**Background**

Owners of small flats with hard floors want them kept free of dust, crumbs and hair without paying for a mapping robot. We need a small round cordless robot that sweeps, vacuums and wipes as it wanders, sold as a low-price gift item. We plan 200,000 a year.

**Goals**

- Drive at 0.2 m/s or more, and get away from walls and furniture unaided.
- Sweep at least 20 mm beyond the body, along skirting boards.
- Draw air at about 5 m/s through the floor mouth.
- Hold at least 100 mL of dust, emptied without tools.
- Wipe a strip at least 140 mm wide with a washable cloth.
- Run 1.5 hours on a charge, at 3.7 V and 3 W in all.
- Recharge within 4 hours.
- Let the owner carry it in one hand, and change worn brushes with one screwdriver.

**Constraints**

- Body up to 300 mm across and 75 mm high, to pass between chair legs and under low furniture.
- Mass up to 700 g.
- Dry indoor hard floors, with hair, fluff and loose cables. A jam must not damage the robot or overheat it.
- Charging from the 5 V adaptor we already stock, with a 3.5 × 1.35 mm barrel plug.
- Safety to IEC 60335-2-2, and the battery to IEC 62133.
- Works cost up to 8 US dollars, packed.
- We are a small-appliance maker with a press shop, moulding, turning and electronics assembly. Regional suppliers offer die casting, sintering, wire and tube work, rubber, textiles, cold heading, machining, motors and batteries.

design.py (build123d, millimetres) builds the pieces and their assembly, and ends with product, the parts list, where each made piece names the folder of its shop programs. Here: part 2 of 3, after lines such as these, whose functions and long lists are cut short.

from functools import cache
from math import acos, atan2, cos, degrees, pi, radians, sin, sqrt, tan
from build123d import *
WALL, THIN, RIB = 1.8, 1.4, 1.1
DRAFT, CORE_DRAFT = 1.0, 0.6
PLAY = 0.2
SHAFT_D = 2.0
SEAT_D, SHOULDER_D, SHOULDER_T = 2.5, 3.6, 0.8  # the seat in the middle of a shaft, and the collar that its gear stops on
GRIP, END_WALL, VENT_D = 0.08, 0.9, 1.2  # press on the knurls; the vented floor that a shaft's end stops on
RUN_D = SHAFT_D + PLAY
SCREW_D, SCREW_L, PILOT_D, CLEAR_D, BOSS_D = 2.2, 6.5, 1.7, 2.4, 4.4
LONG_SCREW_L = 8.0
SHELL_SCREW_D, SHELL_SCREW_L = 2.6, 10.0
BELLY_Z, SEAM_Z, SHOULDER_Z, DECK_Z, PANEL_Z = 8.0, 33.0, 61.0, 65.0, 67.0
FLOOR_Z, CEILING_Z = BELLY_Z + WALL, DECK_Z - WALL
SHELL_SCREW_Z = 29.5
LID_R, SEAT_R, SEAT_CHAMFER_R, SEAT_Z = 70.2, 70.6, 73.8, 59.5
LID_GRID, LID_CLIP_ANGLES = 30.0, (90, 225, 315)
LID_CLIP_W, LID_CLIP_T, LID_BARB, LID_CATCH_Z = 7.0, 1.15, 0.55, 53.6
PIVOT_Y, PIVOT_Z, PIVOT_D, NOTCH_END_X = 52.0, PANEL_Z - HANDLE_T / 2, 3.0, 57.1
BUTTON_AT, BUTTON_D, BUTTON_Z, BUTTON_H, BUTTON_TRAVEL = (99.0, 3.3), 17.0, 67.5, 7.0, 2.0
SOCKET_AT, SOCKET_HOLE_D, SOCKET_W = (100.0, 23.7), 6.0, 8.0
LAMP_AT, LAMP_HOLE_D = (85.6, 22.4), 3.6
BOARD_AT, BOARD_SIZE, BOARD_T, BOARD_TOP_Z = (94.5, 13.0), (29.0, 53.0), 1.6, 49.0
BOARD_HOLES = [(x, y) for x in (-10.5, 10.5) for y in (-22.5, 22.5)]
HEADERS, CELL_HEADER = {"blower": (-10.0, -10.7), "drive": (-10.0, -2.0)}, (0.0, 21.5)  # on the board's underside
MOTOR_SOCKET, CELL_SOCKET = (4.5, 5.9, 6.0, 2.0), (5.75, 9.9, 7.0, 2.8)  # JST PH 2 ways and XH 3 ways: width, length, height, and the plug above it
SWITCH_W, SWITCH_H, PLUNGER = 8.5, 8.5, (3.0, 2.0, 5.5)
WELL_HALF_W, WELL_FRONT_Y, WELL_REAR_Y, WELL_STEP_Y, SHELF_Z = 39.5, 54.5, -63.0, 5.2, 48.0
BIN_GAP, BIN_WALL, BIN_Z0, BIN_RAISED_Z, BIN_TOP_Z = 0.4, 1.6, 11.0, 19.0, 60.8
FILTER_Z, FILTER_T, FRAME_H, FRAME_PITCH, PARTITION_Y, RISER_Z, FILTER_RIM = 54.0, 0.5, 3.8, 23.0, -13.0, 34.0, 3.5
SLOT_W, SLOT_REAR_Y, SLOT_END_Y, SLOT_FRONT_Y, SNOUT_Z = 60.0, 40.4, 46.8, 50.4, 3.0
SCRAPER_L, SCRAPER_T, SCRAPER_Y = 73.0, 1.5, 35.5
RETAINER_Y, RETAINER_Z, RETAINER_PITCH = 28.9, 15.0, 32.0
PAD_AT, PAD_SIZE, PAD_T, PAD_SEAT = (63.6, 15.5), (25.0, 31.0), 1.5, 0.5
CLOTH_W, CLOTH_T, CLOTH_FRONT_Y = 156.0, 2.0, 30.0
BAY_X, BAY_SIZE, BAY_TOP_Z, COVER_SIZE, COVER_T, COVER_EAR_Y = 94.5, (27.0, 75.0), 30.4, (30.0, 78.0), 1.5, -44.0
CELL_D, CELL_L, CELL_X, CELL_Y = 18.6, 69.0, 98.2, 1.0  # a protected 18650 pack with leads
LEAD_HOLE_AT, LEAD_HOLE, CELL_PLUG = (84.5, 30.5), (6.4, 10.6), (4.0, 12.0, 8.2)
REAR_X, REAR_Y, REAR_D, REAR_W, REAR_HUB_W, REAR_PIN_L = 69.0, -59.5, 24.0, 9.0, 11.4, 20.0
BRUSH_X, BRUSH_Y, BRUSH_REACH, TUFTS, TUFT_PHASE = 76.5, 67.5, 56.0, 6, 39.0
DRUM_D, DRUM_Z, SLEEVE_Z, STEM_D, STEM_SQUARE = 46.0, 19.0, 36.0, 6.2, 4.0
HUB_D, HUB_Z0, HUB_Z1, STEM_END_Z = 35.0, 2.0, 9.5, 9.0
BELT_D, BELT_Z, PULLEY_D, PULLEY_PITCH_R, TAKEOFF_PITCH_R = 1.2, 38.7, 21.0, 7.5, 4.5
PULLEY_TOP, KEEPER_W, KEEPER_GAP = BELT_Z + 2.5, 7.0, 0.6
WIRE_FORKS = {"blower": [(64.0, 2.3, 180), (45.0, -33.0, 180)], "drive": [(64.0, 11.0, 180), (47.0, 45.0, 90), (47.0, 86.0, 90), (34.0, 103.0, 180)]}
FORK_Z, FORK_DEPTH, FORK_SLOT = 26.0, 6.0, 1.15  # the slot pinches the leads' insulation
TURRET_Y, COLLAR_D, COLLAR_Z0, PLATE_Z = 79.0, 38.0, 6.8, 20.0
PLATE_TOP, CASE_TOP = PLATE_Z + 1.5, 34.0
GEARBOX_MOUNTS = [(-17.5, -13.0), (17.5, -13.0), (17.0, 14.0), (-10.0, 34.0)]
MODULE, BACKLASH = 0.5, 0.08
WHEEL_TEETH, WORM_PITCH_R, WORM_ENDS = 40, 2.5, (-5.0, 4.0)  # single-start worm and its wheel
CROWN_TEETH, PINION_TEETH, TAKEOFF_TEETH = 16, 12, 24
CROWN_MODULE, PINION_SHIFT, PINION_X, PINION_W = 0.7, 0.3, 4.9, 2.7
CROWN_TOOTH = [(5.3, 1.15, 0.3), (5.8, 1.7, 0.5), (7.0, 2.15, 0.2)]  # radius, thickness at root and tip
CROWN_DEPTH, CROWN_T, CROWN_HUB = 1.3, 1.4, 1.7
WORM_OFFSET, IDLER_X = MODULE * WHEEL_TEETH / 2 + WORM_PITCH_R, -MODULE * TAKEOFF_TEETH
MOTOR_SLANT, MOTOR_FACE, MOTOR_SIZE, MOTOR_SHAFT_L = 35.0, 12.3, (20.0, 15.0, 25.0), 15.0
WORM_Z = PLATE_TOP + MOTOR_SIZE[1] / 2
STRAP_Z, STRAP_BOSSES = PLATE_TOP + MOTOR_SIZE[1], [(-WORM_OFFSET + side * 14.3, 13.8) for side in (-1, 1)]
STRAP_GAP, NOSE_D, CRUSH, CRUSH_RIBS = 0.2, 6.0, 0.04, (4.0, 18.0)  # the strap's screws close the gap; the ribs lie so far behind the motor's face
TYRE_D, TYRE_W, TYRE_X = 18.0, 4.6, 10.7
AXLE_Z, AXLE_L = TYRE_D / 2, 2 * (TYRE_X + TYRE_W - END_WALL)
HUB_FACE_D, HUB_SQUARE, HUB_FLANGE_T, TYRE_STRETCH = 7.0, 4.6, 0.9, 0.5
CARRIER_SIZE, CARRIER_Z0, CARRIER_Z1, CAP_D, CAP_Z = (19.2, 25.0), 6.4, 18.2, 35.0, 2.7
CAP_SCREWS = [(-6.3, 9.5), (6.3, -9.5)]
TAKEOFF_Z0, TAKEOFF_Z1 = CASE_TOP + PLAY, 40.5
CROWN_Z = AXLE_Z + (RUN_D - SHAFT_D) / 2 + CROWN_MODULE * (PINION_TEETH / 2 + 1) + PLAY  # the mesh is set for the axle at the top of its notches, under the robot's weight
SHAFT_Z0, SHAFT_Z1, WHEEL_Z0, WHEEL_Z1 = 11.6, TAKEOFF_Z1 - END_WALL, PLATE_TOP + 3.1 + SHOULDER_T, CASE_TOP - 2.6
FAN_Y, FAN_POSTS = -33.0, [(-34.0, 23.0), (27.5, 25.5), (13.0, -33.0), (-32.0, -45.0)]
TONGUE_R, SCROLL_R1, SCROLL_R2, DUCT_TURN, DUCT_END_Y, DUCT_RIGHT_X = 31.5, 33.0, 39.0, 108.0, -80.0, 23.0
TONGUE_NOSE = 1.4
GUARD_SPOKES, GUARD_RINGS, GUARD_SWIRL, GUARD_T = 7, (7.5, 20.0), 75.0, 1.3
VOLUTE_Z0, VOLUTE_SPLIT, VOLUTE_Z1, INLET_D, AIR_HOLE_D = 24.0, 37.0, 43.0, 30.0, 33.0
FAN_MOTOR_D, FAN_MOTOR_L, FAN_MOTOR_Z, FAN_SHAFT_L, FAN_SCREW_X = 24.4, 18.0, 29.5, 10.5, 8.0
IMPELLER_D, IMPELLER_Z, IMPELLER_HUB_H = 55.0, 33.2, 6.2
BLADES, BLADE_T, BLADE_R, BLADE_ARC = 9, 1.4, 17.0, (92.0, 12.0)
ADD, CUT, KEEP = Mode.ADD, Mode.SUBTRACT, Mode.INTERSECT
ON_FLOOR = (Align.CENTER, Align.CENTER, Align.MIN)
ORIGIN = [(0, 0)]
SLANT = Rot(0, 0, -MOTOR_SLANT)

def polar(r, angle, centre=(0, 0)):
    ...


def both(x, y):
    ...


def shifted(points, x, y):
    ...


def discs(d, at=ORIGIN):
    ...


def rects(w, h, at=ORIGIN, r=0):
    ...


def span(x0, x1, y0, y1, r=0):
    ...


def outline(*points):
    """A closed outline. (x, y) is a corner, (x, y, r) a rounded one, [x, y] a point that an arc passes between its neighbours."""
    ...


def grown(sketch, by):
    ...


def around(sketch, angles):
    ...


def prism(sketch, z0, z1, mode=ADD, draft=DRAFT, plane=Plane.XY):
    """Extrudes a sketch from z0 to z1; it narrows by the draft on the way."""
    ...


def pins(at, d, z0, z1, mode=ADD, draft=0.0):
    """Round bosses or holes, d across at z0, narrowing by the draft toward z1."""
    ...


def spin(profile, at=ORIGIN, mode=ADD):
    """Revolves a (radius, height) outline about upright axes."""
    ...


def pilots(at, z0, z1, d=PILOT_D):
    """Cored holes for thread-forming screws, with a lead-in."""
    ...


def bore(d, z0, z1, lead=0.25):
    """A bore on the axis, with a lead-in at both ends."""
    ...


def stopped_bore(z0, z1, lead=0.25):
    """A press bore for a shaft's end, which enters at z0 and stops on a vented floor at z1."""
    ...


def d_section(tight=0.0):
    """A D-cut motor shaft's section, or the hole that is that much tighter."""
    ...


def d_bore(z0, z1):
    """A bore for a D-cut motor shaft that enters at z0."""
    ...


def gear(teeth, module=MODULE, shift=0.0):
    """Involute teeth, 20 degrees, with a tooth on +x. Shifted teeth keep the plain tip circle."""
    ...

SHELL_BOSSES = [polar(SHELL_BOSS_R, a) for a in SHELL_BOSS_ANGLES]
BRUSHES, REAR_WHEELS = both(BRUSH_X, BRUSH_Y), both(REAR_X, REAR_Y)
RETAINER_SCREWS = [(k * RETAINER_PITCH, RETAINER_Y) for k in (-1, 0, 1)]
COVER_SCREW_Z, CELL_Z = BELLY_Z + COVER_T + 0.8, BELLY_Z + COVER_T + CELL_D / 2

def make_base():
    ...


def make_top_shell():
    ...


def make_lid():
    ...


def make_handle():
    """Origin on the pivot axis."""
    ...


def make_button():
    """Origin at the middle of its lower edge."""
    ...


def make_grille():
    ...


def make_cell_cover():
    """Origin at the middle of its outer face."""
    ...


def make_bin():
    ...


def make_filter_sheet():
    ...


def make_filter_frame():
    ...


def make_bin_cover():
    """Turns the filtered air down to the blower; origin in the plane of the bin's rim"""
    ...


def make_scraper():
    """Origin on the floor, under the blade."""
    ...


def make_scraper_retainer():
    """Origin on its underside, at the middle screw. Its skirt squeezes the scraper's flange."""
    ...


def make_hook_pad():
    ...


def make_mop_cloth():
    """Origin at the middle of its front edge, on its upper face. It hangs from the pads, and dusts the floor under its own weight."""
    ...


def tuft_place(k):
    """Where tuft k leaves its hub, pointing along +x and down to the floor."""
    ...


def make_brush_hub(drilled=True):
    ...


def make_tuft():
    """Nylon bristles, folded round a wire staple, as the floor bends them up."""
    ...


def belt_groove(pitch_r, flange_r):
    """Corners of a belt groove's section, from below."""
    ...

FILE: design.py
@cache
def make_pulley():
    r, z0, z1, neck = PULLEY_D / 2, SLEEVE_Z + 0.1, PULLEY_TOP, DRUM_Z - WALL - 0.3
    stem = lambda z: STEM_D / 2 - (SLEEVE_Z - z) * tan(radians(CORE_DRAFT))
    with BuildPart() as p:
        spin(outline((0, neck), (stem(neck) - 0.2, neck), (stem(neck), neck + 0.3), (stem(z0), z0), (r, z0), *belt_groove(PULLEY_PITCH_R, r), (r, z1), (0, z1)))
        for d, floor in ((PULLEY_D - 6, z1 - 0.7), (2 * PULLEY_PITCH_R - 3.4, z0 + 1.5)):
            prism(discs(d) - discs(STEM_D) - rects(1.5, 30) - rects(30, 1.5), z1, floor, CUT)
        pins(ORIGIN, 3.2, z1, neck + 2, CUT, CORE_DRAFT)
        prism(rects(STEM_SQUARE + PLAY, STEM_SQUARE + PLAY, r=0.7), neck, STEM_END_Z, draft=CORE_DRAFT)
        pilots(ORIGIN, STEM_END_Z, STEM_END_Z + 7.5)
    return p.part


def make_belt(centres):
    """A round rubber belt as stretched, from a take-off gear at the origin to a pulley on +x."""
    a = degrees(acos((TAKEOFF_PITCH_R - PULLEY_PITCH_R) / centres))
    small, large = lambda t: polar(TAKEOFF_PITCH_R, t), lambda t: polar(PULLEY_PITCH_R, t, (centres, 0))
    path = outline(small(a), list(small(180)), small(-a), large(-a), list(large(0)), large(a)).wire()
    with BuildPart() as p:
        sweep(Plane(path @ 0, z_dir=path % 0) * discs(BELT_D).face(), path)
    return p.part


@cache
def make_rear_wheel():
    """Origin at its middle, axis z."""
    r, w, hub = REAR_D / 2, REAR_W / 2, REAR_HUB_W / 2
    half = [(r - 0.8, w, 0.7), (r - 2.4, w), (r - 2.6, 0.9), (2.9, 0.9), (2.7, hub), (0, hub)]
    with BuildPart() as p:
        spin(outline([r, 0], *half, *[(q[0], -q[1], *q[2:]) for q in reversed(half)]))
        bore(RUN_D, -hub, hub)
    return p.part


# ---------------------------------------------------------------- drive unit (origin on the floor, under the turret's axis)

def gearbox_outline():
    cradle = SLANT * span(-WORM_OFFSET - 11.5, -WORM_OFFSET + 11.5, 5, MOTOR_FACE + MOTOR_SIZE[2] + 1.6)
    return discs(42) + span(-20.5, 20.5, -13, 31, 2) + cradle + discs(8, GEARBOX_MOUNTS)


def case_outline(inset=0.0):
    front = lambda x: (MOTOR_FACE - 0.1 - inset - x * sin(radians(MOTOR_SLANT))) / cos(radians(MOTOR_SLANT))
    left, right, rear = -18 + inset, 12.7 - inset, -12.7 + inset
    return outline((left, rear, 10 - inset), (right, rear, 8 - inset), (right, front(right), 2.5 - inset), (left, front(left), 2 - inset))


@cache
def make_gearbox_plate():
    width, _, length = MOTOR_SIZE
    rear = MOTOR_FACE + length
    with BuildPart() as p:
        prism(gearbox_outline(), PLATE_Z, PLATE_TOP, draft=0)
        pins(ORIGIN, 5.2, PLATE_TOP, PLATE_TOP + 3, draft=DRAFT)
        bore(RUN_D, PLATE_Z, PLATE_TOP + 3)
        # Motor cradle with crush ribs that centre the can, and a rib that locates the case
        prism(SLANT * span(-WORM_OFFSET - width / 2 - 1.4, -WORM_OFFSET + width / 2 + 1.4, MOTOR_FACE + 1.5, rear + 1.4), PLATE_TOP, WORM_Z + 1)
        prism(SLANT * span(-WORM_OFFSET - width / 2 - 0.2, -WORM_OFFSET + width / 2 + 0.2, MOTOR_FACE, rear + 0.2), WORM_Z + 2, PLATE_TOP, CUT)
        prism(SLANT * rects(10.6, 6, [(-WORM_OFFSET, rear)]), WORM_Z + 2, PLATE_TOP + 2.3, CUT)
        crest = width / 2 - CRUSH - (WORM_Z - PLATE_TOP) * tan(radians(CORE_DRAFT))
        ribs = [at for y in CRUSH_RIBS for at in shifted(both(crest + 0.6, MOTOR_FACE + y), -WORM_OFFSET, 0)]
        prism(SLANT * discs(1.2, ribs), PLATE_TOP, WORM_Z + 0.7, draft=CORE_DRAFT)
        prism(case_outline(1.3) - grown(case_outline(1.3), -1.0), PLATE_TOP, PLATE_TOP + 1, draft=0)
        pins(GEARBOX_MOUNTS, CLEAR_D, PLATE_Z, PLATE_TOP, CUT)
    return p.part


def strap_screws():
    return [tuple((SLANT * Pos(x, y)).position)[:2] for x, y in STRAP_BOSSES]


@cache
def make_gearbox_case():
    idler, flange, roof = [(IDLER_X, 0)], PLATE_TOP + 1.2, CASE_TOP - 1.3
    window = SLANT * span(-WORM_OFFSET - 11.7, -WORM_OFFSET + 11.7, MOTOR_FACE - 0.1, 60)
    with BuildPart() as p:
        prism(gearbox_outline() - window, PLATE_TOP, flange, draft=0)
        prism(case_outline(), PLATE_TOP, CASE_TOP, draft=CORE_DRAFT)
        pins(strap_screws(), BOSS_D + 0.3, PLATE_TOP + 0.5, STRAP_Z - STRAP_GAP, draft=CORE_DRAFT)
        pins(idler, 4.4, CASE_TOP, TAKEOFF_Z1 + PLAY, draft=0.5)
        prism(case_outline(1.2), PLATE_TOP, roof, CUT, CORE_DRAFT)
        # The notch closes on the motor's nose, and sets the worm's centre distance
        r = NOSE_D / 2 + 0.02
        nose = outline((-r - 0.4, PLATE_TOP), (r + 0.4, PLATE_TOP), (r, WORM_Z), [0, WORM_Z + r + 0.1], (-r, WORM_Z))
        prism(Pos(-WORM_OFFSET, 0) * nose, -MOTOR_FACE - 0.5, -MOTOR_FACE + 2.5, CUT, 0, Plane(SLANT * Plane.XZ.location))
        pins(ORIGIN, 5.2, roof, roof - 1)
        bore(RUN_D, roof - 1, CASE_TOP)
        pilots(strap_screws(), STRAP_Z - STRAP_GAP, STRAP_Z - 9)
        pilots(idler, TAKEOFF_Z1 + PLAY, CASE_TOP - 0.1)
        pins(GEARBOX_MOUNTS, CLEAR_D, PLATE_TOP, flange, CUT)
    return p.part


@cache
def make_motor_strap():
    """Origin on its underside, over the motor's axis between the screws. It lies on the can, and the screws spring its ends down on their bosses."""
    x = STRAP_BOSSES[1][0] + WORM_OFFSET
    plan = outline((-x + 1, -2.4), (x - 1, -2.4), (x - 1, 2), (8, 9.5, 2), (-8, 9.5, 2), (-x + 1, 2))
    with BuildPart() as p:
        prism(plan + discs(6.8, both(x, 0)), 0, 2.6, draft=0)
        prism(grown(plan, -1.2) - discs(7.4, both(x, 0)) - rects(1.1, 30, both(3.2, 0)), 2.6, 1.3, CUT, 0)
        pins(both(x, 0), 4.6, 2.6, 1.3, CUT)
        pins(both(x, 0), CLEAR_D, 0, 2, CUT)
    return p.part


@cache
def make_worm():
    """Single start, right hand, pressed on the motor's shaft; origin at the mesh, axis z"""
    lead, tip, root, z0, z1 = pi * MODULE, WORM_PITCH_R + MODULE, WORM_PITCH_R - 1.25 * MODULE, *WORM_ENDS
    half = lambda r: lead / 4 + BACKLASH / 2 + (r - WORM_PITCH_R) * tan(radians(20))
    gap = Plane.XZ * outline((root, -half(root)), (tip + 0.2, -half(tip + 0.2)), (tip + 0.2, half(tip + 0.2)), (root, half(root))).face()
    turn = Solid.sweep(gap, Wire([Edge.make_helix(lead, lead, WORM_PITCH_R)]), is_frenet=True)
    with BuildPart() as p:
        spin(outline((0, z0), (root - 0.1, z0), (tip, z0 + 1.2), (tip, z1 - 1.2), (root - 0.1, z1), (0, z1)))
        for k in range(-4, 3):
            add(Pos(0, 0, k * lead) * turn, mode=CUT)
        d_bore(z0, z1)
    return p.part


@cache
def make_worm_wheel():
    """Origin at its middle"""
    low, high, rim = WHEEL_Z0 - WORM_Z, WHEEL_Z1 - WORM_Z, MODULE * WHEEL_TEETH / 2 - 2
    with BuildPart() as p:
        prism(gear(WHEEL_TEETH), -2, 2, draft=0)
        for side in (-1, 1):
            spin(outline((2.5, side * 2), (2.6, side * 0.75), (rim - 0.1, side * 0.75), (rim, side * 2)), mode=CUT)
        pins(ORIGIN, 5, -2, low)
        pins(ORIGIN, 5, 2, high)
        bore(SEAT_D - GRIP, low, high)
    return p.part

@cache
def make_crown_gear():
    """Origin in the plane of its tooth roots; the teeth point down."""
    section = lambda r, root, tip: Plane.YZ.offset(r) * outline((-root / 2, 0.02), (root / 2, 0.02), (tip / 2, -CROWN_DEPTH), (-tip / 2, -CROWN_DEPTH)).wire()
    tooth = Solid.make_loft([section(*row) for row in CROWN_TOOTH], ruled=True)
    with BuildPart() as p:
        pins(ORIGIN, 2 * CROWN_TOOTH[-1][0] + 0.4, 0, CROWN_T)
        pins(ORIGIN, 5, CROWN_HUB, SHAFT_Z0 - END_WALL - CROWN_Z)
        add([Rot(0, 0, 360 * k / CROWN_TEETH) * tooth for k in range(CROWN_TEETH)])
        stopped_bore(CROWN_HUB, SHAFT_Z0 - CROWN_Z)
    return p.part


@cache
def make_axle_pinion():
    with BuildPart() as p:
        prism(gear(PINION_TEETH, CROWN_MODULE, PINION_SHIFT), 0, PINION_W, draft=0)
        bore(SEAT_D - GRIP, 0, PINION_W)
    return p.part


def belt_gear():
    """A spur gear under a belt groove, whose flanges stay 0.3 outside the other gear's tip circle."""
    teeth_z, flange = BELT_Z - 1.6, MODULE * (TAKEOFF_TEETH / 2 - 1) - 0.3
    prism(gear(TAKEOFF_TEETH), TAKEOFF_Z0, teeth_z, draft=0)
    spin(outline((0, teeth_z), (flange, teeth_z), *belt_groove(TAKEOFF_PITCH_R, flange), (flange, TAKEOFF_Z1), (0, TAKEOFF_Z1)))


@cache
def make_takeoff_gear():
    with BuildPart() as p:
        belt_gear()
        prism(discs(8.2) - discs(4.4), TAKEOFF_Z0, TAKEOFF_Z0 + 1.7, CUT)
        stopped_bore(TAKEOFF_Z0, SHAFT_Z1)
    return p.part


@cache
def make_idler_gear():
    with BuildPart() as p:
        belt_gear()
        bore(4.4 + PLAY, TAKEOFF_Z0, TAKEOFF_Z1)
    return p.part


def pin(length):
    with BuildPart() as p:
        Cylinder(SHAFT_D / 2, length, align=ON_FLOOR)
        chamfer(p.edges().filter_by(GeomType.CIRCLE), 0.2)
    return p.part


def shaft_profile(z0, z1, seat0, seat1, lead=0.2):
    """Corners of a headed shaft's section. Its gear passes over the thin end and stops on the collar at seat0."""
    r, seat, collar = SHAFT_D / 2, SEAT_D / 2, SHOULDER_D / 2
    return [(0, z0), (r - lead, z0), (r, z0 + lead), (r, seat0 - SHOULDER_T), (collar, seat0 - SHOULDER_T), (collar, seat0), (seat, seat0), (seat, seat1 - 0.45), (r, seat1),
            (r, z1 - lead), (r - lead, z1), (0, z1)]


CENTRE_SHAFT, DRIVE_AXLE = (SHAFT_Z0, SHAFT_Z1, WHEEL_Z0, WHEEL_Z1), (-AXLE_L / 2, AXLE_L / 2, PINION_X, PINION_X + PINION_W)


@cache
def make_centre_shaft():
    with BuildPart() as p:
        spin(outline(*shaft_profile(*CENTRE_SHAFT)))
    return p.part


@cache
def make_drive_axle():
    """Origin at its middle."""
    with BuildPart() as p:
        spin(outline(*shaft_profile(*DRIVE_AXLE)))
    return p.part


@cache
def make_turret_carrier():
    w, h = CARRIER_SIZE
    roof, top = CARRIER_Z1 - 1.3, PLATE_Z - 0.05
    with BuildPart() as p:
        prism(rects(w, h, r=2.5), CARRIER_Z0, CARRIER_Z1)
        prism(rects(w - 2.6, h - 2.6, r=1.2), CARRIER_Z0, roof, CUT)
        pins(CAP_SCREWS, BOSS_D + 0.2, roof + 0.5, CARRIER_Z0, draft=CORE_DRAFT)
        pilots(CAP_SCREWS, CARRIER_Z0, roof - 1)
        # Hub on the centre shaft, and the thrust ring that carries the robot's nose
        pins(ORIGIN, 5, roof, CROWN_Z + CROWN_HUB + 0.15)
        pins(ORIGIN, 5, CARRIER_Z1, top)
        spin(span(5, 6.2, CARRIER_Z1, top))
        bore(RUN_D, CROWN_Z + CROWN_HUB + 0.15, top)
        r = RUN_D / 2
        prism(outline((-r - 0.2, CARRIER_Z0), (r + 0.2, CARRIER_Z0), (r, AXLE_Z), [0, AXLE_Z + r], (-r, AXLE_Z)), -w, w, CUT, 0, Plane.YZ)
    return p.part


@cache
def make_turret_cap():
    w, h = CARRIER_SIZE
    floor = CAP_Z + 1.1
    with BuildPart() as p:
        prism(discs(CAP_D) - rects(12, TYRE_D + 1, both(w / 2 + 6, 0)) - rects(8, CAP_D, both(17.5, 0)), CAP_Z, floor, draft=0)
        prism(rects(w, h, r=2.5) - rects(w - 2.6, h - 2.6, r=1.2), floor, CARRIER_Z0, draft=0)
        pins(CAP_SCREWS, 6.4, floor, CARRIER_Z0)
        prism(rects(1.3, SHAFT_D, both(w / 2 - 0.65, 0)), CARRIER_Z0, AXLE_Z - RUN_D / 2 - 0.15, draft=0)
        prism(rects(7, 2.6, [(1.5, 9), (-1.5, -9)], 0.6), CAP_Z, CAP_Z - 0.5, draft=0)
        pins(CAP_SCREWS, 4.6, CAP_Z - 1, CARRIER_Z0 - 1.2, CUT)
        pins(CAP_SCREWS, CLEAR_D, CAP_Z, CARRIER_Z0, CUT)
    return p.part


def tyre_seat(less=0.0):
    return Rot(0, 0, 45) * rects(HUB_SQUARE - less, HUB_SQUARE - less, r=0.7)


@cache
def make_drive_hub():
    """Origin where the tyre's inner face lies, axis z outward. Its square drives the tyre, and its flanges keep it on as the turret scrubs round."""
    with BuildPart() as p:
        pins(ORIGIN, 10, -HUB_FLANGE_T, 0)
        prism(tyre_seat(), 0, TYRE_W - HUB_FLANGE_T, draft=0)
        pins(ORIGIN, HUB_FACE_D, TYRE_W - HUB_FLANGE_T, TYRE_W)
        chamfer(p.faces().sort_by(Axis.Z)[-1].edges(), 0.3)
        stopped_bore(-HUB_FLANGE_T, TYRE_W - END_WALL)
    return p.part


@cache
def make_drive_tyre():
    r = TYRE_D / 2
    with BuildPart() as p:
        spin(outline((0, 0), (r, 0, 1.6), (r, TYRE_W, 1.6), (0, TYRE_W)))
        prism(tyre_seat(TYRE_STRETCH), 0, TYRE_W, CUT, 0)
        pins(ORIGIN, HUB_FACE_D, TYRE_W - HUB_FLANGE_T, TYRE_W, CUT)
    return p.part


# ---------------------------------------------------------------- blower (origin on the floor, under the impeller's axis)

def volute_outline(inset=0.0, past=0.0):
    """A two-arc scroll and its duct; past lengthens the duct."""
    top = 2 * SCROLL_R1 - TONGUE_R
    first, second, end = (0, top - SCROLL_R1), (0, top - SCROLL_R2), DUCT_END_Y - past
    tongue, heel = polar(SCROLL_R1, -96, first), polar(SCROLL_R2 - inset, 90 + DUCT_TURN, second)
    way = Vector(DUCT_RIGHT_X - tongue[0], DUCT_END_Y - tongue[1]).normalized()
    wall = Axis(Vector(tongue) + Vector(way.Y, -way.X) * inset, way)
    # The tongue's nose is a round between scroll and duct wall
    nose_r, reach = TONGUE_NOSE + inset, SCROLL_R1 + TONGUE_NOSE
    side = Vector(-way.Y, way.X)
    start = wall.position + side * nose_r - Vector(first)
    nose = Vector(first) + start + way * (sqrt(start.dot(way) ** 2 - start.length**2 + reach**2) - start.dot(way))
    inward = (Vector(first) - nose).normalized()
    xy = lambda v: (v.X, v.Y)
    left = heel[0] + (end - heel[1]) / tan(radians(DUCT_TURN))
    right = xy(wall.position + way * ((end - wall.position.Y) / way.Y))
    return outline(xy(nose - side * nose_r), list(xy(nose + (inward - side).normalized() * nose_r)), xy(nose + inward * nose_r), list(polar(SCROLL_R1 - inset, 0, first)),
                   (0, top - inset), list(polar(SCROLL_R2 - inset, 150, second)), heel, (left, end), right)


def volute_ears():
    ear = outline((0, 3.3), [-3.3, 0], (0, -3.3), (7, -3.3), (7, 3.3)).face()
    return Sketch([Pos(x, y) * Rot(0, 0, a) * ear for (x, y), a in zip(FAN_POSTS, (-39, -139, 111, 18))])


def volute_half(z, inset, radius):
    """One half's body, from the split to its face at z, with a rounded edge; inset gives its room."""
    with BuildPart() as p:
        prism(volute_outline(inset, 15), VOLUTE_SPLIT, z)
        rim = p.faces().filter_by(Plane.XY).sort_by_distance((0, 0, z))[0].edges()
        fillet([e for e in rim if e.center().Y > DUCT_END_Y - 10], radius)
    return p.part


@cache
def make_volute_bottom():
    cup = FAN_MOTOR_D / 2 + 0.15
    with BuildPart() as p:
        add(volute_half(VOLUTE_Z0, 0, 7))
        prism(volute_ears(), VOLUTE_SPLIT - THIN, VOLUTE_SPLIT, draft=0)
        add(volute_half(VOLUTE_Z0 + THIN, THIN, 7 - THIN), mode=CUT)
        prism(span(-60, 60, DUCT_END_Y - 30, DUCT_END_Y), VOLUTE_Z0 - 1, VOLUTE_SPLIT + 1, CUT, CORE_DRAFT)
        # Motor cup
        pins(ORIGIN, 2 * cup + 3.2, VOLUTE_Z0 + 0.5, FAN_MOTOR_Z + 1.5, draft=DRAFT)
        pins(ORIGIN, 2 * cup + 3.2, VOLUTE_Z0 + 0.5, VOLUTE_Z0 - 4, draft=DRAFT)
        pins(ORIGIN, 2 * cup + 0.3, VOLUTE_Z0 - 4, FAN_MOTOR_Z, CUT, DRAFT)
        pins(ORIGIN, 6.6, FAN_MOTOR_Z, FAN_MOTOR_Z + 2, CUT)
        pins(both(FAN_SCREW_X, 0), 2.2, FAN_MOTOR_Z, FAN_MOTOR_Z + 2, CUT)
        pins(FAN_POSTS, CLEAR_D, VOLUTE_SPLIT - THIN, VOLUTE_SPLIT, CUT)
    return p.part


@cache
def make_volute_top():
    r, neck = INLET_D / 2, SHELF_Z - WALL - 0.3
    with BuildPart() as p:
        add(volute_half(VOLUTE_Z1, 0, 2))
        prism(volute_ears(), VOLUTE_SPLIT, VOLUTE_SPLIT + THIN, draft=0)
        # Lugs that reach over the lower half and locate it
        lugs = (volute_outline(-1.2, 15) - volute_outline(-0.1, 15)) & (rects(100, 10, [(0, 2)]) + rects(100, 10, [(0, -58)]))
        prism((volute_outline(-1.2, 15) - volute_outline(0.7, 15)) & (rects(100, 10, [(0, 2)]) + rects(100, 10, [(0, -58)])), VOLUTE_SPLIT, VOLUTE_SPLIT + 1.2, draft=0)
        prism(lugs, VOLUTE_SPLIT, VOLUTE_SPLIT - 1.8, draft=0)
        add(volute_half(VOLUTE_Z1 - THIN, THIN, 0.6), mode=CUT)
        prism(span(-60, 60, DUCT_END_Y - 30, DUCT_END_Y), VOLUTE_Z1 + 1, VOLUTE_SPLIT - 3, CUT, CORE_DRAFT)
        # Inlet cone; its collar stands in the hole of the dust well
        spin(outline((0, VOLUTE_Z1 - 1), (26, VOLUTE_Z1 - 1), (26, VOLUTE_Z1), (r + 2.5, neck), (AIR_HOLE_D / 2 - 0.15, neck), (AIR_HOLE_D / 2 - 0.3, SHELF_Z - 0.1), (0, SHELF_Z - 0.1)))
        spin(outline((0, VOLUTE_Z1 - THIN), (25.6, VOLUTE_Z1 - THIN), (r + 2.2, neck - THIN), (r + 0.1, neck - THIN), (r, SHELF_Z), (0, SHELF_Z)), mode=CUT)
        # Finger guard: swirled spokes and two rings
        root, h = GUARD_RINGS[0] / 2, RIB / 2
        sweep_line = Edge.make_three_point_arc(polar(root, 0), polar((root + r) / 2, -0.6 * GUARD_SWIRL), polar(r + h, -GUARD_SWIRL))
        side = lambda t, by: tuple(Vector(sweep_line @ t) + (sweep_line % t).cross(Vector(0, 0, by)))[:2]
        spoke = outline(side(0, h), list(side(0.5, h)), side(1, h), side(1, -h), list(side(0.5, -h)), side(0, -h))
        for bar in [around(spoke, [360 * k / GUARD_SPOKES for k in range(GUARD_SPOKES)]), *[discs(d + RIB) - discs(d - RIB) for d in GUARD_RINGS]]:
            prism(bar, SHELF_Z - 0.1 - GUARD_T, SHELF_Z - 0.1, draft=0)
        pins(FAN_POSTS, CLEAR_D, VOLUTE_SPLIT, VOLUTE_SPLIT + THIN, CUT)
    return p.part


@cache
def make_impeller():
    """Origin on the underside of its back plate; nine backward-curved blades."""
    r, tip = IMPELLER_D / 2, VOLUTE_Z1 - THIN - 0.8 - IMPELLER_Z
    side = lambda h, angle: polar(BLADE_R + h, angle, polar(BLADE_R - 1, -62))
    h, (root, end) = BLADE_T / 2, BLADE_ARC
    blade = outline(side(h, root), list(side(h, 60)), side(h, end), side(-h, end), list(side(-h, 60)), side(-h, root))
    with BuildPart() as p:
        prism(around(blade, range(0, 360, 360 // BLADES)), 0.6, tip + 2.6)
        spin(outline((0, 0), (r, 0), (r, tip), (25, tip), (17, tip + 2.5), (14, tip + 2.5), (5, 4), (0, 4)), mode=KEEP)
        pins(ORIGIN, IMPELLER_D, 0, 1.2)
        pins(ORIGIN, 5.6, 0, IMPELLER_HUB_H, draft=3)
        d_bore(0, IMPELLER_HUB_H)
    return p.part


# ---------------------------------------------------------------- board and bought parts

@cache
def make_board():
    with BuildPart() as p:
        prism(rects(*BOARD_SIZE, r=1), 0, BOARD_T, draft=0)
        pins(BOARD_HOLES, CLEAR_D, 0, BOARD_T, CUT)
    return p.part


def make_screw(d, length, head_d, head_h, point):
    """A cross-recessed pan head screw; origin under the head."""
    with BuildPart() as p:
        spin(outline((0, -length), (d / 10 if point > d / 2 else d * 0.38, -length), (d / 2, point - length), (d / 2, 0), (head_d / 2, 0), (head_d / 2, head_h * 0.55), (head_d / 3, head_h), (0, head_h)))
        prism(rects(d, d / 4) + rects(d / 4, d), head_h, head_h * 0.35, CUT, 0)
    return p.part


def make_washer():
    with BuildPart() as p:
        prism(discs(6) - discs(2.7), 0, 0.5, draft=0)
    return p.part


def make_drive_motor():
    """130-size motor: can, end cap and terminals; origin on its front face, shaft along +z."""
    width, height, length = MOTOR_SIZE
    with BuildPart() as p:
        prism(discs(width) & rects(width, height), 0, -length, draft=0)
        pins(ORIGIN, NOSE_D, 0, 1.6)
        pins(ORIGIN, 10, -length, -length - 2)
        prism(rects(2, 2.5, both(4, height / 2 + 1)), -length + 2, -length + 2.4, draft=0)
        pins(ORIGIN, SHAFT_D + 0.06, 1.6, -length, CUT)
    return p.part


def make_fan_motor():
    """320-size motor; origin on its front face, shaft along +z."""
    with BuildPart() as p:
        pins(ORIGIN, FAN_MOTOR_D, 0, -FAN_MOTOR_L)
        fillet(p.edges().filter_by(GeomType.CIRCLE), 0.6)
        pins(ORIGIN, 6.4, 0, 1.5)
        pins(ORIGIN, 8, -FAN_MOTOR_L, -FAN_MOTOR_L - 0.8)
        prism(rects(4, 2, [(FAN_MOTOR_D / 2, -3), (FAN_MOTOR_D / 2, 3)]), -FAN_MOTOR_L + 1.5, -FAN_MOTOR_L + 1.9, draft=0)
        pins(ORIGIN, SHAFT_D + 0.06, 1.5, -FAN_MOTOR_L + 1, CUT)
        pins(both(FAN_SCREW_X, 0), 2, 0, -3.5, CUT)
    return p.part


def make_rotor(inside, shoulder, outside):
    """A motor's shaft; the hub that it drives stops at the end of its flat."""
    with BuildPart() as p:
        pins(ORIGIN, SHAFT_D, -inside + 0.1, shoulder)
        prism(d_section(), shoulder, outside, draft=0)
    return p.part


def make_cell():
    with BuildPart() as p:
        Cylinder(CELL_D / 2, CELL_L)
        fillet(p.edges().filter_by(GeomType.CIRCLE), 1)
    return p.part


def make_cell_plug():
    """A mated pair of three-way housings, on edge."""
    w, length, h = CELL_PLUG
    with BuildPart() as p:
        prism(span(-w / 2, w / 2, 0, length), 0, h, draft=0)
        prism(span(-w / 2 + 0.6, w / 2 - 0.6, -length + 3, 0), 0, h - 0.3, draft=0)
    return p.part


def make_switch():
    with BuildPart() as p:
        prism(rects(SWITCH_W, SWITCH_W), 0, SWITCH_H, draft=0)
        prism(rects(4.1, 4.1), SWITCH_H - 2 - BUTTON_TRAVEL, SWITCH_H, CUT, 0)
    return p.part


def make_plunger():
    """Origin in the plane of the switch's top."""
    with BuildPart() as p:
        prism(rects(4, 4), -2, PLUNGER[2] - 2.5, draft=0)
        prism(rects(*PLUNGER[:2]), 0, PLUNGER[2], draft=0)
    return p.part


def make_socket():
    """Upright socket for a 3.5 x 1.35 barrel plug."""
    h = CEILING_Z - BOARD_TOP_Z - PLAY
    with BuildPart() as p:
        prism(rects(SOCKET_W, SOCKET_W), 0, h, draft=0)
        pins(ORIGIN, SOCKET_HOLE_D - 0.6, h, h + 1.4)
        prism(discs(3.8) - discs(1.3), h + 2, h - 8, CUT, 0)
    return p.part


def make_lamp():
    """A 3 mm LED on a spacer."""
    h = CEILING_Z - 3 - BOARD_TOP_Z
    with BuildPart() as p:
        spin(outline((0, 0), (1.9, 0), (1.9, h), (1.5, h), (1.5, h + 2.5), list(polar(1.5, 45, (0, h + 2.5))), (0, h + 4)))
    return p.part


def make_header(w, length, h, _):
    """An upright JST header, with its keyway."""
    with BuildPart() as p:
        prism(rects(w, length), 0, h, draft=0)
        prism(rects(w - 1, length - 1) + rects(1, 1.4, [(w / 2 - 0.25, 0)]), h, 1.5, CUT, 0)
    return p.part


def make_plug(w, length, h, proud):
    """A JST housing, with its key; origin as for the header."""
    with BuildPart() as p:
        prism(rects(w - 0.95, length - 0.95) + rects(1, 1.3, [(w / 2 - 0.55, 0)]), 1.5, h, draft=0)
        prism(rects(w, length), h, h + proud, draft=0)
    return p.part


if __name__ == "__main__":
    UP, DOWN = Rot(0, 0, 0), Rot(180, 0, 0)
    ALONG_X, AGAINST_X = Rot(0, 90, 0), Rot(0, -90, 0)
    TURRET, FAN, BOARD = Pos(0, TURRET_Y, 0), Pos(0, FAN_Y, 0), Pos(*BOARD_AT, BOARD_TOP_Z - BOARD_T)
    AXLE = TURRET * Pos(0, 0, AXLE_Z)
    MESH = TURRET * SLANT * Pos(-WORM_OFFSET, 0, WORM_Z) * Rot(90, 0, 0)
    MOTOR = MESH * Pos(0, 0, -MOTOR_FACE)
    BRUSH_PLACES = [Pos(-BRUSH_X, BRUSH_Y) * Rot(0, 0, TUFT_PHASE), Pos(BRUSH_X, BRUSH_Y) * Rot(0, 0, 180 - TUFT_PHASE)]
    LEFT_RUN, RIGHT_RUN = Vector(-BRUSH_X - IDLER_X, BRUSH_Y - TURRET_Y), Vector(BRUSH_X, BRUSH_Y - TURRET_Y)
    HEADER_PLACES = {name: BOARD * Pos(*at) * DOWN for name, at in HEADERS.items()}
    CELL_HEADER_PLACE = BOARD * Pos(*CELL_HEADER) * Rot(0, 0, 90) * DOWN
    CELL_PLUG_AT = Pos(LEAD_HOLE_AT[0] - 0.3, -10, BELLY_Z + COVER_T)
    screw, long_screw = make_screw(SCREW_D, SCREW_L, 4.2, 1.8, 1.8), make_screw(SCREW_D, LONG_SCREW_L, 4.2, 1.8, 1.8)
    shell_screw, motor_screw = make_screw(SHELL_SCREW_D, SHELL_SCREW_L, 4.9, 2.1, 2.1), make_screw(2, 4, 4, 1.6, 0.25)
    rear_pin, header, plug = pin(REAR_PIN_L), make_header(*MOTOR_SOCKET), make_plug(*MOTOR_SOCKET)

    assembly = Compound(children=[
        UP * make_base(),  # Base-1
        UP * make_top_shell(),  # Top shell-1
        UP * make_lid(),  # Lid-1
        Pos(0, PIVOT_Y, PIVOT_Z) * make_handle(),  # Handle-1
        Pos(*BUTTON_AT, BUTTON_Z - BUTTON_H) * make_button(),  # Button-1
        UP * make_grille(),  # Grille-1
        *[Pos(x, y, SHELL_SCREW_Z) * DOWN * shell_screw for x, y in SHELL_BOSSES],  # Shell screw
        UP * make_bin(),  # Bin-1
        Pos(0, 0, FILTER_Z) * make_filter_sheet(),  # Filter sheet-1
        Pos(0, 0, FILTER_Z + FILTER_T) * make_filter_frame(),  # Filter frame-1
        Pos(0, 0, BIN_TOP_Z) * make_bin_cover(),  # Bin cover-1
        Pos(0, SCRAPER_Y, 0) * make_scraper(),  # Scraper-1
        Pos(0, RETAINER_Y, RETAINER_Z) * make_scraper_retainer(),  # Scraper retainer-1
        *[Pos(x, y, RETAINER_Z + THIN) * screw for x, y in RETAINER_SCREWS],  # Screw
        *[Pos(x, y, BELLY_Z + PAD_SEAT - PAD_T) * make_hook_pad() for x, y in both(*PAD_AT)],  # Hook pad
        Pos(0, CLOTH_FRONT_Y, BELLY_Z + PAD_SEAT - PAD_T) * make_mop_cloth(),  # Mop cloth-1
        *[Pos(x, y, REAR_D / 2) * ALONG_X * make_rear_wheel() for x, y in REAR_WHEELS],  # Rear wheel
        *[Pos(x - REAR_PIN_L / 2, y, REAR_D / 2) * ALONG_X * rear_pin for x, y in REAR_WHEELS],  # Rear wheel pin
        TURRET * make_gearbox_plate(),  # Gearbox plate-1
        TURRET * make_gearbox_case(),  # Gearbox case-1
        *[TURRET * Pos(x, y, PLATE_TOP + 1.2) * long_screw for x, y in GEARBOX_MOUNTS],  # Long screw
        MOTOR * make_drive_motor(),  # Drive motor-1
        MOTOR * make_rotor(MOTOR_SIZE[2], MOTOR_FACE + WORM_ENDS[0], MOTOR_SHAFT_L),  # Drive motor rotor-1
        TURRET * SLANT * Pos(-WORM_OFFSET, STRAP_BOSSES[0][1], STRAP_Z) * make_motor_strap(),  # Motor strap-1
        *[TURRET * Pos(x, y, STRAP_Z + 1.3) * screw for x, y in strap_screws()],  # Screw
        MESH * make_worm(),  # Worm-1
        TURRET * Pos(0, 0, WORM_Z) * SLANT * make_worm_wheel(),  # Worm wheel-1
        TURRET * make_centre_shaft(),  # Centre shaft-1
        TURRET * make_takeoff_gear(),  # Take-off gear-1
        TURRET * Pos(IDLER_X, 0) * Rot(0, 0, 180 / TAKEOFF_TEETH) * make_idler_gear(),  # Idler gear-1
        TURRET * Pos(IDLER_X, 0, TAKEOFF_Z1 + PLAY) * make_washer(),  # Idler washer-1
        TURRET * Pos(IDLER_X, 0, TAKEOFF_Z1 + PLAY + 0.5) * screw,  # Screw-6
        TURRET * Pos(0, 0, CROWN_Z) * make_crown_gear(),  # Crown gear-1
        TURRET * make_turret_carrier(),  # Turret carrier-1
        TURRET * make_turret_cap(),  # Turret cap-1
        *[TURRET * Pos(x, y, CARRIER_Z0 - 1.2) * DOWN * screw for x, y in CAP_SCREWS],  # Screw
        AXLE * ALONG_X * make_drive_axle(),  # Drive axle-1
        AXLE * Pos(PINION_X, 0, 0) * ALONG_X * Rot(0, 0, 180 / PINION_TEETH) * make_axle_pinion(),  # Axle pinion-1
        *[AXLE * side * Pos(0, 0, TYRE_X) * make_drive_hub() for side in (AGAINST_X, ALONG_X)],  # Drive hub
        *[AXLE * side * Pos(0, 0, TYRE_X) * make_drive_tyre() for side in (AGAINST_X, ALONG_X)],  # Drive tyre
        TURRET * Pos(IDLER_X, 0, BELT_Z) * Rot(0, 0, degrees(atan2(LEFT_RUN.Y, LEFT_RUN.X))) * make_belt(LEFT_RUN.length),  # Left belt-1
        TURRET * Pos(0, 0, BELT_Z) * Rot(0, 0, degrees(atan2(RIGHT_RUN.Y, RIGHT_RUN.X))) * make_belt(RIGHT_RUN.length),  # Right belt-1
        *[place * make_pulley() for place in BRUSH_PLACES],  # Pulley
        *[place * make_brush_hub() for place in BRUSH_PLACES],  # Brush hub
        *[place * tuft_place(k) * make_tuft() for place in BRUSH_PLACES for k in range(TUFTS)],  # Tuft
        *[place * Pos(0, 0, STEM_END_Z - 1.5) * DOWN * screw for place in BRUSH_PLACES],  # Screw
        FAN * make_volute_bottom(),  # Volute bottom-1
        FAN * make_volute_top(),  # Volute top-1
        *[FAN * Pos(x, y, VOLUTE_SPLIT + THIN) * long_screw for x, y in FAN_POSTS],  # Long screw
        FAN * Pos(0, 0, FAN_MOTOR_Z) * make_fan_motor(),  # Blower motor-1
        FAN * Pos(0, 0, FAN_MOTOR_Z) * make_rotor(FAN_MOTOR_L - 1, IMPELLER_Z - FAN_MOTOR_Z, FAN_SHAFT_L),  # Blower motor rotor-1
        *[FAN * Pos(x, y, FAN_MOTOR_Z + 1.5) * motor_screw for x, y in both(FAN_SCREW_X, 0)],  # Motor screw
        FAN * Pos(0, 0, IMPELLER_Z) * make_impeller(),  # Impeller-1
        Pos(CELL_X, CELL_Y, CELL_Z) * Rot(90, 0, 0) * make_cell(),  # Cell-1
        CELL_PLUG_AT * make_cell_plug(),  # Cell plug-1
        Pos(BAY_X, 0, BELLY_Z) * make_cell_cover(),  # Cell cover-1
        Pos(BAY_X, COVER_EAR_Y, COVER_SCREW_Z) * DOWN * screw,  # Screw-11
        BOARD * make_board(),  # Board-1
        *[BOARD * Pos(x, y) * DOWN * screw for x, y in BOARD_HOLES],  # Screw
        Pos(*BUTTON_AT, BOARD_TOP_Z) * make_switch(),  # Switch-1
        Pos(*BUTTON_AT, BOARD_TOP_Z + SWITCH_H) * make_plunger(),  # Switch plunger-1
        Pos(*SOCKET_AT, BOARD_TOP_Z) * make_socket(),  # Charging socket-1
        Pos(*LAMP_AT, BOARD_TOP_Z) * make_lamp(),  # Lamp-1
        *[place * header for place in HEADER_PLACES.values()],  # Header
        *[place * plug for place in HEADER_PLACES.values()],  # Plug
        CELL_HEADER_PLACE * make_header(*CELL_SOCKET),  # Cell header-1
        CELL_HEADER_PLACE * make_plug(*CELL_SOCKET),  # Cell lead plug-1
    ])

    def made(name, material, finish, **more):
        return {name: {"folder": name.lower().replace(" ", "_").replace("-", ""), "material": material, "finish": finish, **more}}

    def copies(name, *numbers):
        return [f"{name}-{n}" for n in numbers]

    def put(what, way=None, travel=30, **more):
        return {"put": [what] if isinstance(what, str) else what, **({"from": list(way), "travel": travel} if way else {}), **more}

    def hinge(name, on, moves, at, axis, **more):
        return {"name": name, "type": "hinge", "on": on, "moves": moves, "at": list(at), "axis": list(axis), **more}

    def lid_clip(n, angle):
        (x, y), root = polar(LID_R - LID_CLIP_T / 2, angle), DECK_Z - WALL - 0.1
        dx, dy = (LID_CLIP_W / 2 * abs(u) + 1.6 * abs(v) for u, v in (polar(1, angle + 90), polar(1, angle)))
        return {"name": f"lid clip {n}", "of": "Lid-1", "box": [[x - dx, y - dy, LID_CATCH_Z - 3], [x + dx, y + dy, root]], "at": [x, y, root], "axis": [*polar(1, angle + 90), 0], "range": [0, 4.5]}

    def lead(colour, points):
        """A 26 AWG lead through the points, on the body. A point is x, y, z, and the lead's direction there if that is given."""
        spots = [Vector(p[:3]) for p in points]
        ways = [(Vector(p[3]) if len(p) > 3 else spots[min(k + 1, len(spots) - 1)] - spots[max(k - 1, 0)]).normalized() for k, p in enumerate(points)]
        return {"d": 1.2, "finish": f"{colour} plastic", "through": [["body", list(spot), list(way)] for spot, way in zip(spots, ways)]}

    def service_loop(name, side):
        """75 mm of lead from a motor's plug to its first fork: enough to plug in with the top shell held 50 up, too little to reach a belt, a boss or the seam."""
        x, y, z = (HEADER_PLACES[name] * Pos(0, side, sum(MOTOR_SOCKET[2:]))).position
        way, middle = 1 if name == "drive" else -1, WIRE_FORKS[name][0][1]
        hang = x - 10.5 - 0.8 * way * side
        return [(x, y, z, BELOW), (x - 5, y, z - 5, LEFT), (hang, middle + way * 9, z - 6, (0, way, -0.2)), (hang, middle + way * 27, z - 15, BELOW),
                (hang, middle + way * 15, z - 23 + 0.7 * side, (0, -way, 0))]

    def in_fork(name, k, side):
        """Where a lead enters and leaves a fork, in which the two of a pair lie one above the other."""
        x, y, bearing = WIRE_FORKS[name][k]
        return [(*polar(run, bearing, (x, y)), FORK_LEAD_Z + 0.7 * side, (*polar(1, bearing), 0)) for run in (-1.5, 1.5)]

    WHITE, GREY, BLACK, NATURAL = "white plastic", "#555557 plastic", "black plastic", "#f1eee4 plastic"
    ABOVE, BELOW, RIGHT, LEFT = (0, 0, 1), (0, 0, -1), (1, 0, 0), (-1, 0, 0)
    LID_LIFT, BIN_LIFT = 90, 65
    FORK_LEAD_Z = FORK_Z - FORK_DEPTH + 1.6
    WORM_AXIS = Plane(MESH).z_dir
    DRIVE_MOTOR = "DC motor 130, 3.7 V 1.2 W, 8000 rpm at 0.75 mN m, knurled D-cut shaft 2 x 15"
    FAN_MOTOR = "DC motor 320, 3.7 V 1.6 W, 8000 rpm at 1.2 mN m, knurled D-cut shaft 2 x 10.5"
    SWITCH = "latching push switch 8.5 x 8.5, 30 V 0.3 A, with return spring"
    MOTOR_TORQUE, MOTOR_STALL, MOTOR_SPEED, WORM_EFFICIENCY = 0.00075, 0.0035, 8000 * 6, 0.45
    TERMINALS = [tuple((MOTOR * Pos(x, MOTOR_SIZE[1] / 2 + 2.25, 2.2 - MOTOR_SIZE[2])).position) for x in (-4, 4)]
    CELL_END, CELL_LEADS = CELL_Y - CELL_L / 2, (("red", -1), ("black", 0), ("yellow", 1))
    HOLE_X, HOLE_Y = LEAD_HOLE_AT
    LEAD_END = (CELL_HEADER_PLACE * Pos(0, 0, sum(CELL_SOCKET[2:]))).position

    FAN_TAB_X, FAN_TAB_Z, PLUG_AT = FAN_MOTOR_D / 2 + 2, FAN_MOTOR_Z - FAN_MOTOR_L + 1.7, CELL_PLUG_AT.position

    def brush_steps(n):
        tufts = [put(f"Tuft-{(n - 1) * TUFTS + k + 1}", Plane(BRUSH_PLACES[n - 1] * tuft_place(k)).x_dir, 12) for k in range(TUFTS)]
        return {"group": f"brush {n}", "steps": [put(f"Brush hub-{n}"), *tufts]}

    product = {
        "name": "Round sweep, suction and mop robot",
        "yearly": 200000,
        "pieces": {
            **made("Base", "ABS", WHITE), **made("Top shell", "ABS", WHITE), **made("Lid", "ABS", WHITE),
            **made("Handle", "ABS", GREY), **made("Button", "ABS", GREY), **made("Grille", "ABS", GREY),
            **made("Bin", "ABS", BLACK), **made("Bin cover", "ABS", BLACK), **made("Filter frame", "ABS", BLACK), **made("Filter sheet", "felt", "white felt"),
            **made("Scraper", "TPE", "black rubber"), **made("Scraper retainer", "ABS", BLACK),
            **made("Hook pad", "fabric", "light grey fabric"), **made("Mop cloth", "fabric", "#8cc3d2 fabric"),
            **made("Rear wheel", "acetal (POM)", BLACK), **made("Cell cover", "ABS", BLACK),
            **made("Gearbox plate", "ABS", BLACK), **made("Gearbox case", "ABS", BLACK), **made("Motor strap", "ABS", BLACK),
            **made("Worm", "acetal (POM)", NATURAL), **made("Worm wheel", "PA6", NATURAL),
            **made("Take-off gear", "acetal (POM)", NATURAL), **made("Idler gear", "PA6", NATURAL),
            **made("Crown gear", "acetal (POM)", NATURAL), **made("Axle pinion", "PA6", NATURAL),
            **made("Centre shaft", "cold-heading steel C10C", "nickel"), **made("Drive axle", "cold-heading steel C10C", "nickel"),
            **made("Turret carrier", "acetal (POM)", BLACK), **made("Turret cap", "ABS", BLACK),
            **made("Drive hub", "PA6", "#a5201c plastic"), **made("Drive tyre", "rubber NR", "black rubber"),
            **made("Pulley", "acetal (POM)", NATURAL), **made("Brush hub", "PP", BLACK),
            **made("Volute bottom", "ABS", BLACK), **made("Volute top", "ABS", BLACK), **made("Impeller", "ABS", BLACK),
            **made("Board", "FR4", "green"),
            "Tuft": {"bought": "nylon bristle, 0.2 filament, a stapled tuft of 3.5 x 46", "material": "PA6", "finish": "#15151a plastic", "grams": 0.3, "flexible": True},
            "Left belt": {"bought": "round rubber belt 1.2 x 155", "material": "rubber NBR", "finish": "black rubber", "grams": 0.25},
            "Right belt": {"bought": "round rubber belt 1.2 x 175", "material": "rubber NBR", "finish": "black rubber", "grams": 0.3},
            "Drive motor": {"bought": DRIVE_MOTOR, "material": "steel", "finish": "zinc steel", "grams": 16},
            "Drive motor rotor": {"bought": DRIVE_MOTOR, "material": "steel", "finish": "steel", "grams": 1},
            "Blower motor": {"bought": FAN_MOTOR, "material": "steel", "finish": "zinc steel", "grams": 27,
                             "threads": [{"male": False, "d": 2, "pitch": 0.4, "from": [x, y, 0], "to": [x, y, -3.5]} for x, y in both(FAN_SCREW_X, 0)]},
            "Blower motor rotor": {"bought": FAN_MOTOR, "material": "steel", "finish": "steel", "grams": 0.7},
            "Cell": {"bought": "18650 lithium-ion cell 3.7 V 1500 mAh, with three leads, protection circuit and 10k thermistor", "finish": "#1450c8 plastic", "grams": 44},
            "Cell plug": {"bought": "keyed wire-to-wire connector pair, 2.5 pitch, 3 ways, 3 A", "material": "PA6", "finish": "red plastic", "grams": 0.6},
            "Switch": {"bought": SWITCH, "material": "PA6", "finish": BLACK, "grams": 0.7},
            "Switch plunger": {"bought": SWITCH, "material": "acetal (POM)", "finish": "blue plastic", "grams": 0.1},
            "Charging socket": {"bought": "upright DC socket 3.5 x 1.35, 5 V 1 A", "material": "PA6", "finish": BLACK, "grams": 1.2},
            "Lamp": {"bought": "blue and red LED 3 mm, four leads, 3 V 5 mA, on a spacer", "material": "PC", "finish": "#23306e plastic", "grams": 0.2},
            "Header": {"bought": "JST PH header B2B-PH-K, 2 A", "material": "PA6", "finish": NATURAL, "grams": 0.2},
            "Plug": {"bought": "JST PH plug PHR-2, 2 A", "material": "PA6", "finish": NATURAL, "grams": 0.15},
            "Cell header": {"bought": "JST XH header B3B-XH-A, 3 A", "material": "PA6", "finish": NATURAL, "grams": 0.4},
            "Cell lead plug": {"bought": "JST XH plug XHP-3, 3 A", "material": "PA6", "finish": NATURAL, "grams": 0.3},
            "Rear wheel pin": {"bought": "ISO2338 2x20"},
            "Idler washer": {"bought": "ISO7089 M2.5"},
            "Screw": {"bought": "TAPPING 2.2x6.5"},
            "Long screw": {"bought": "TAPPING 2.2x8"},
            "Shell screw": {"bought": "TAPPING 2.6x10"},
            "Motor screw": {"bought": "ISO7045 M2x4"},  # locked by a nylon patch on the thread
        },
        "bodies": {
            "body": ["Base-1"],
            "drive rotor": ["Drive motor rotor-1", "Worm-1"],
            "centre shaft": ["Centre shaft-1", "Worm wheel-1", "Crown gear-1", "Take-off gear-1"],
            "idler": ["Idler gear-1"],
            "turret": ["Turret carrier-1", "Turret cap-1", *copies("Screw", 7, 8)],
            "axle": ["Drive axle-1", "Axle pinion-1", *copies("Drive hub", 1, 2), *copies("Drive tyre", 1, 2)],
            "left brush": ["Pulley-1", "Brush hub-1", "Screw-9", *copies("Tuft", *range(1, 7))],
            "right brush": ["Pulley-2", "Brush hub-2", "Screw-10", *copies("Tuft", *range(7, 13))],
            "left rear wheel": ["Rear wheel-1"],
            "right rear wheel": ["Rear wheel-2"],
            "impeller": ["Blower motor rotor-1", "Impeller-1"],
            "handle": ["Handle-1"],
            "button": ["Button-1", "Switch plunger-1"],
            "lid": ["Lid-1"],
            "bin": ["Bin-1", "Filter sheet-1", "Filter frame-1", "Bin cover-1"],
        },
        "joins": [
            ["Worm-1", "Drive motor rotor-1", "press"], ["Impeller-1", "Blower motor rotor-1", "press"],
            *[[gear_copy, "Centre shaft-1", "press"] for gear_copy in ("Worm wheel-1", "Crown gear-1", "Take-off gear-1")],
            *[[copy, "Drive axle-1", "press"] for copy in ("Axle pinion-1", "Drive hub-1", "Drive hub-2")],
            *[[f"Drive tyre-{n}", f"Drive hub-{n}", "snap"] for n in (1, 2)],  # stretched over the outer flange onto the square
            *[[f"Tuft-{k + 1}", f"Brush hub-{k // TUFTS + 1}", "press"] for k in range(2 * TUFTS)],  # the tufting machine drives in each tuft with its staple, which bites the hole's wall
            *[[f"Rear wheel pin-{n}", "Base-1", "snap"] for n in (1, 2)],
            *[[f"Hook pad-{n}", "Base-1", "glue"] for n in (1, 2)],
            *[["Mop cloth-1", f"Hook pad-{n}", "sew"] for n in (1, 2)],
            ["Filter sheet-1", "Filter frame-1", "glue"],  # heat-bonded to the frame
            ["Lid-1", "Top shell-1", "snap"], ["Handle-1", "Top shell-1", "snap"], ["Button-1", "Switch plunger-1", "press"],
            *[[copy, "Board-1", "solder"] for copy in ("Switch-1", "Charging socket-1", "Lamp-1", "Cell header-1", *copies("Header", 1, 2))],
            *[[f"Plug-{n}", f"Header-{n}", "press"] for n in (1, 2)], ["Cell lead plug-1", "Cell header-1", "press"],  # held by the plugs' friction lock and contacts
            ["Cell plug-1", "Cell cover-1", "rests"],  # it also hangs on its leads
            ["Bin cover-1", "Bin-1", "rests"],
        ],
        "joints": [
            # Bump and go: the turret hangs loose on the centre shaft. While the floor holds it, it runs back on the shaft and the crown gear turns its wheels;
            # when the body is blocked, the wheels stall and the shaft carries the turret round.
            hinge("centre shaft", "body", "centre shaft", (0, TURRET_Y, WORM_Z), ABOVE),
            hinge("turret swivel", "centre shaft", "turret", (0, TURRET_Y, CARRIER_Z1), BELOW),
            hinge("drive axle", "turret", "axle", AXLE.position, LEFT),
            hinge("drive rotor", "body", "drive rotor", MOTOR.position, WORM_AXIS),
            hinge("idler", "body", "idler", (IDLER_X, TURRET_Y, BELT_Z), ABOVE),
            hinge("left brush", "body", "left brush", (-BRUSH_X, BRUSH_Y, DRUM_Z), ABOVE),
            hinge("right brush", "body", "right brush", (BRUSH_X, BRUSH_Y, DRUM_Z), ABOVE),
            hinge("left rear wheel", "body", "left rear wheel", (-REAR_X, REAR_Y, REAR_D / 2), LEFT),
            hinge("right rear wheel", "body", "right rear wheel", (REAR_X, REAR_Y, REAR_D / 2), LEFT),
            hinge("impeller", "body", "impeller", (0, FAN_Y, FAN_MOTOR_Z), ABOVE),
            hinge("handle", "body", "handle", (0, PIVOT_Y, PIVOT_Z), RIGHT, range=[0, 90], holds_by="hand"),
            {"name": "button", "type": "slide", "on": "body", "moves": "button", "at": [*BUTTON_AT, BUTTON_Z], "axis": BELOW, "range": [0, BUTTON_TRAVEL], "holds_by": ["Switch plunger-1", "Switch-1"]},
            # Lid and bin come right off, and are then in the hand
            {"name": "lid", "type": "slide", "on": "body", "moves": "lid", "at": [0, 0, DECK_Z], "axis": ABOVE, "range": [0, LID_LIFT], "comes_out": True, "holds_by": ["Lid-1", "Top shell-1"]},
            {"name": "bin", "type": "slide", "on": "body", "moves": "bin", "at": [0, 0, SHELF_Z], "axis": ABOVE, "range": [0, BIN_LIFT], "comes_out": True, "lifts_off": True, "after": {"lid": LID_LIFT}},
        ],
        "limbs": [lid_clip(k + 1, angle) for k, angle in enumerate(LID_CLIP_ANGLES)],
        "followers": [{"joint": f"lid clip {k + 1}", "between": [f"lid clip {k + 1}", "Top shell-1"], "toward": -1} for k in range(len(LID_CLIP_ANGLES))],
        "stops": [
            {"joint": "lid", "at": 0, "between": ["Lid-1", "Top shell-1"]}, {"joint": "bin", "at": 0, "between": ["Bin-1", "Top shell-1"]},
            {"joint": "handle", "at": 0, "between": ["Handle-1", "Top shell-1"]}, {"joint": "handle", "at": 90, "between": ["Handle-1", "Top shell-1"]},
            {"joint": "button", "at": BUTTON_TRAVEL, "between": ["Switch plunger-1", "Switch-1"]},
        ],
        "couples": [
            {"follows": "drive axle", "drive": "turret swivel", "ratio": CROWN_TEETH / PINION_TEETH, "between": ["Axle pinion-1", "Crown gear-1"]},
            {"follows": "drive rotor", "drive": "centre shaft", "ratio": -WHEEL_TEETH, "between": ["Worm-1", "Worm wheel-1"]},
            {"follows": "idler", "drive": "centre shaft", "ratio": -1, "between": ["Idler gear-1", "Take-off gear-1"]},
            {"follows": "right brush", "drive": "centre shaft", "between": ["Pulley-2", "Take-off gear-1"], "belt": "Right belt-1"},
            {"follows": "left brush", "drive": "idler", "between": ["Pulley-1", "Idler gear-1"], "belt": "Left belt-1"},
        ],
        "bends": [[tuft, "Scraper-1"] for tuft in copies("Tuft", *range(1, 2 * TUFTS + 1))],
        "rolls": {"along": [0, 1, 0], "driven_by": "drive axle",
                  "wheels": [["drive axle", "Drive tyre-1", "Drive tyre-2"], ["left rear wheel", "Rear wheel-1"], ["right rear wheel", "Rear wheel-2"]]},
        # One motor gives 200 rpm at the centre shaft, 0.25 m/s on the floor and 120 rpm at the brushes; the other 23 m/s at the impeller's rim.
        "drives": [
            {"joint": "centre shaft", "by": ["Drive motor-1", "Drive motor rotor-1"], "rated": round(MOTOR_TORQUE * WHEEL_TEETH * WORM_EFFICIENCY, 4),
             "peak": round(MOTOR_STALL * WHEEL_TEETH * WORM_EFFICIENCY, 3), "speed": MOTOR_SPEED / WHEEL_TEETH},
            {"joint": "impeller", "by": ["Blower motor-1", "Blower motor rotor-1"], "rated": 0.0012, "peak": 0.005, "speed": 8000 * 6},
        ],
        "tools": [{"on": "Bin-1", "at": [0, SLOT_END_Y, SNOUT_Z], "payload_kg": 0.1}],
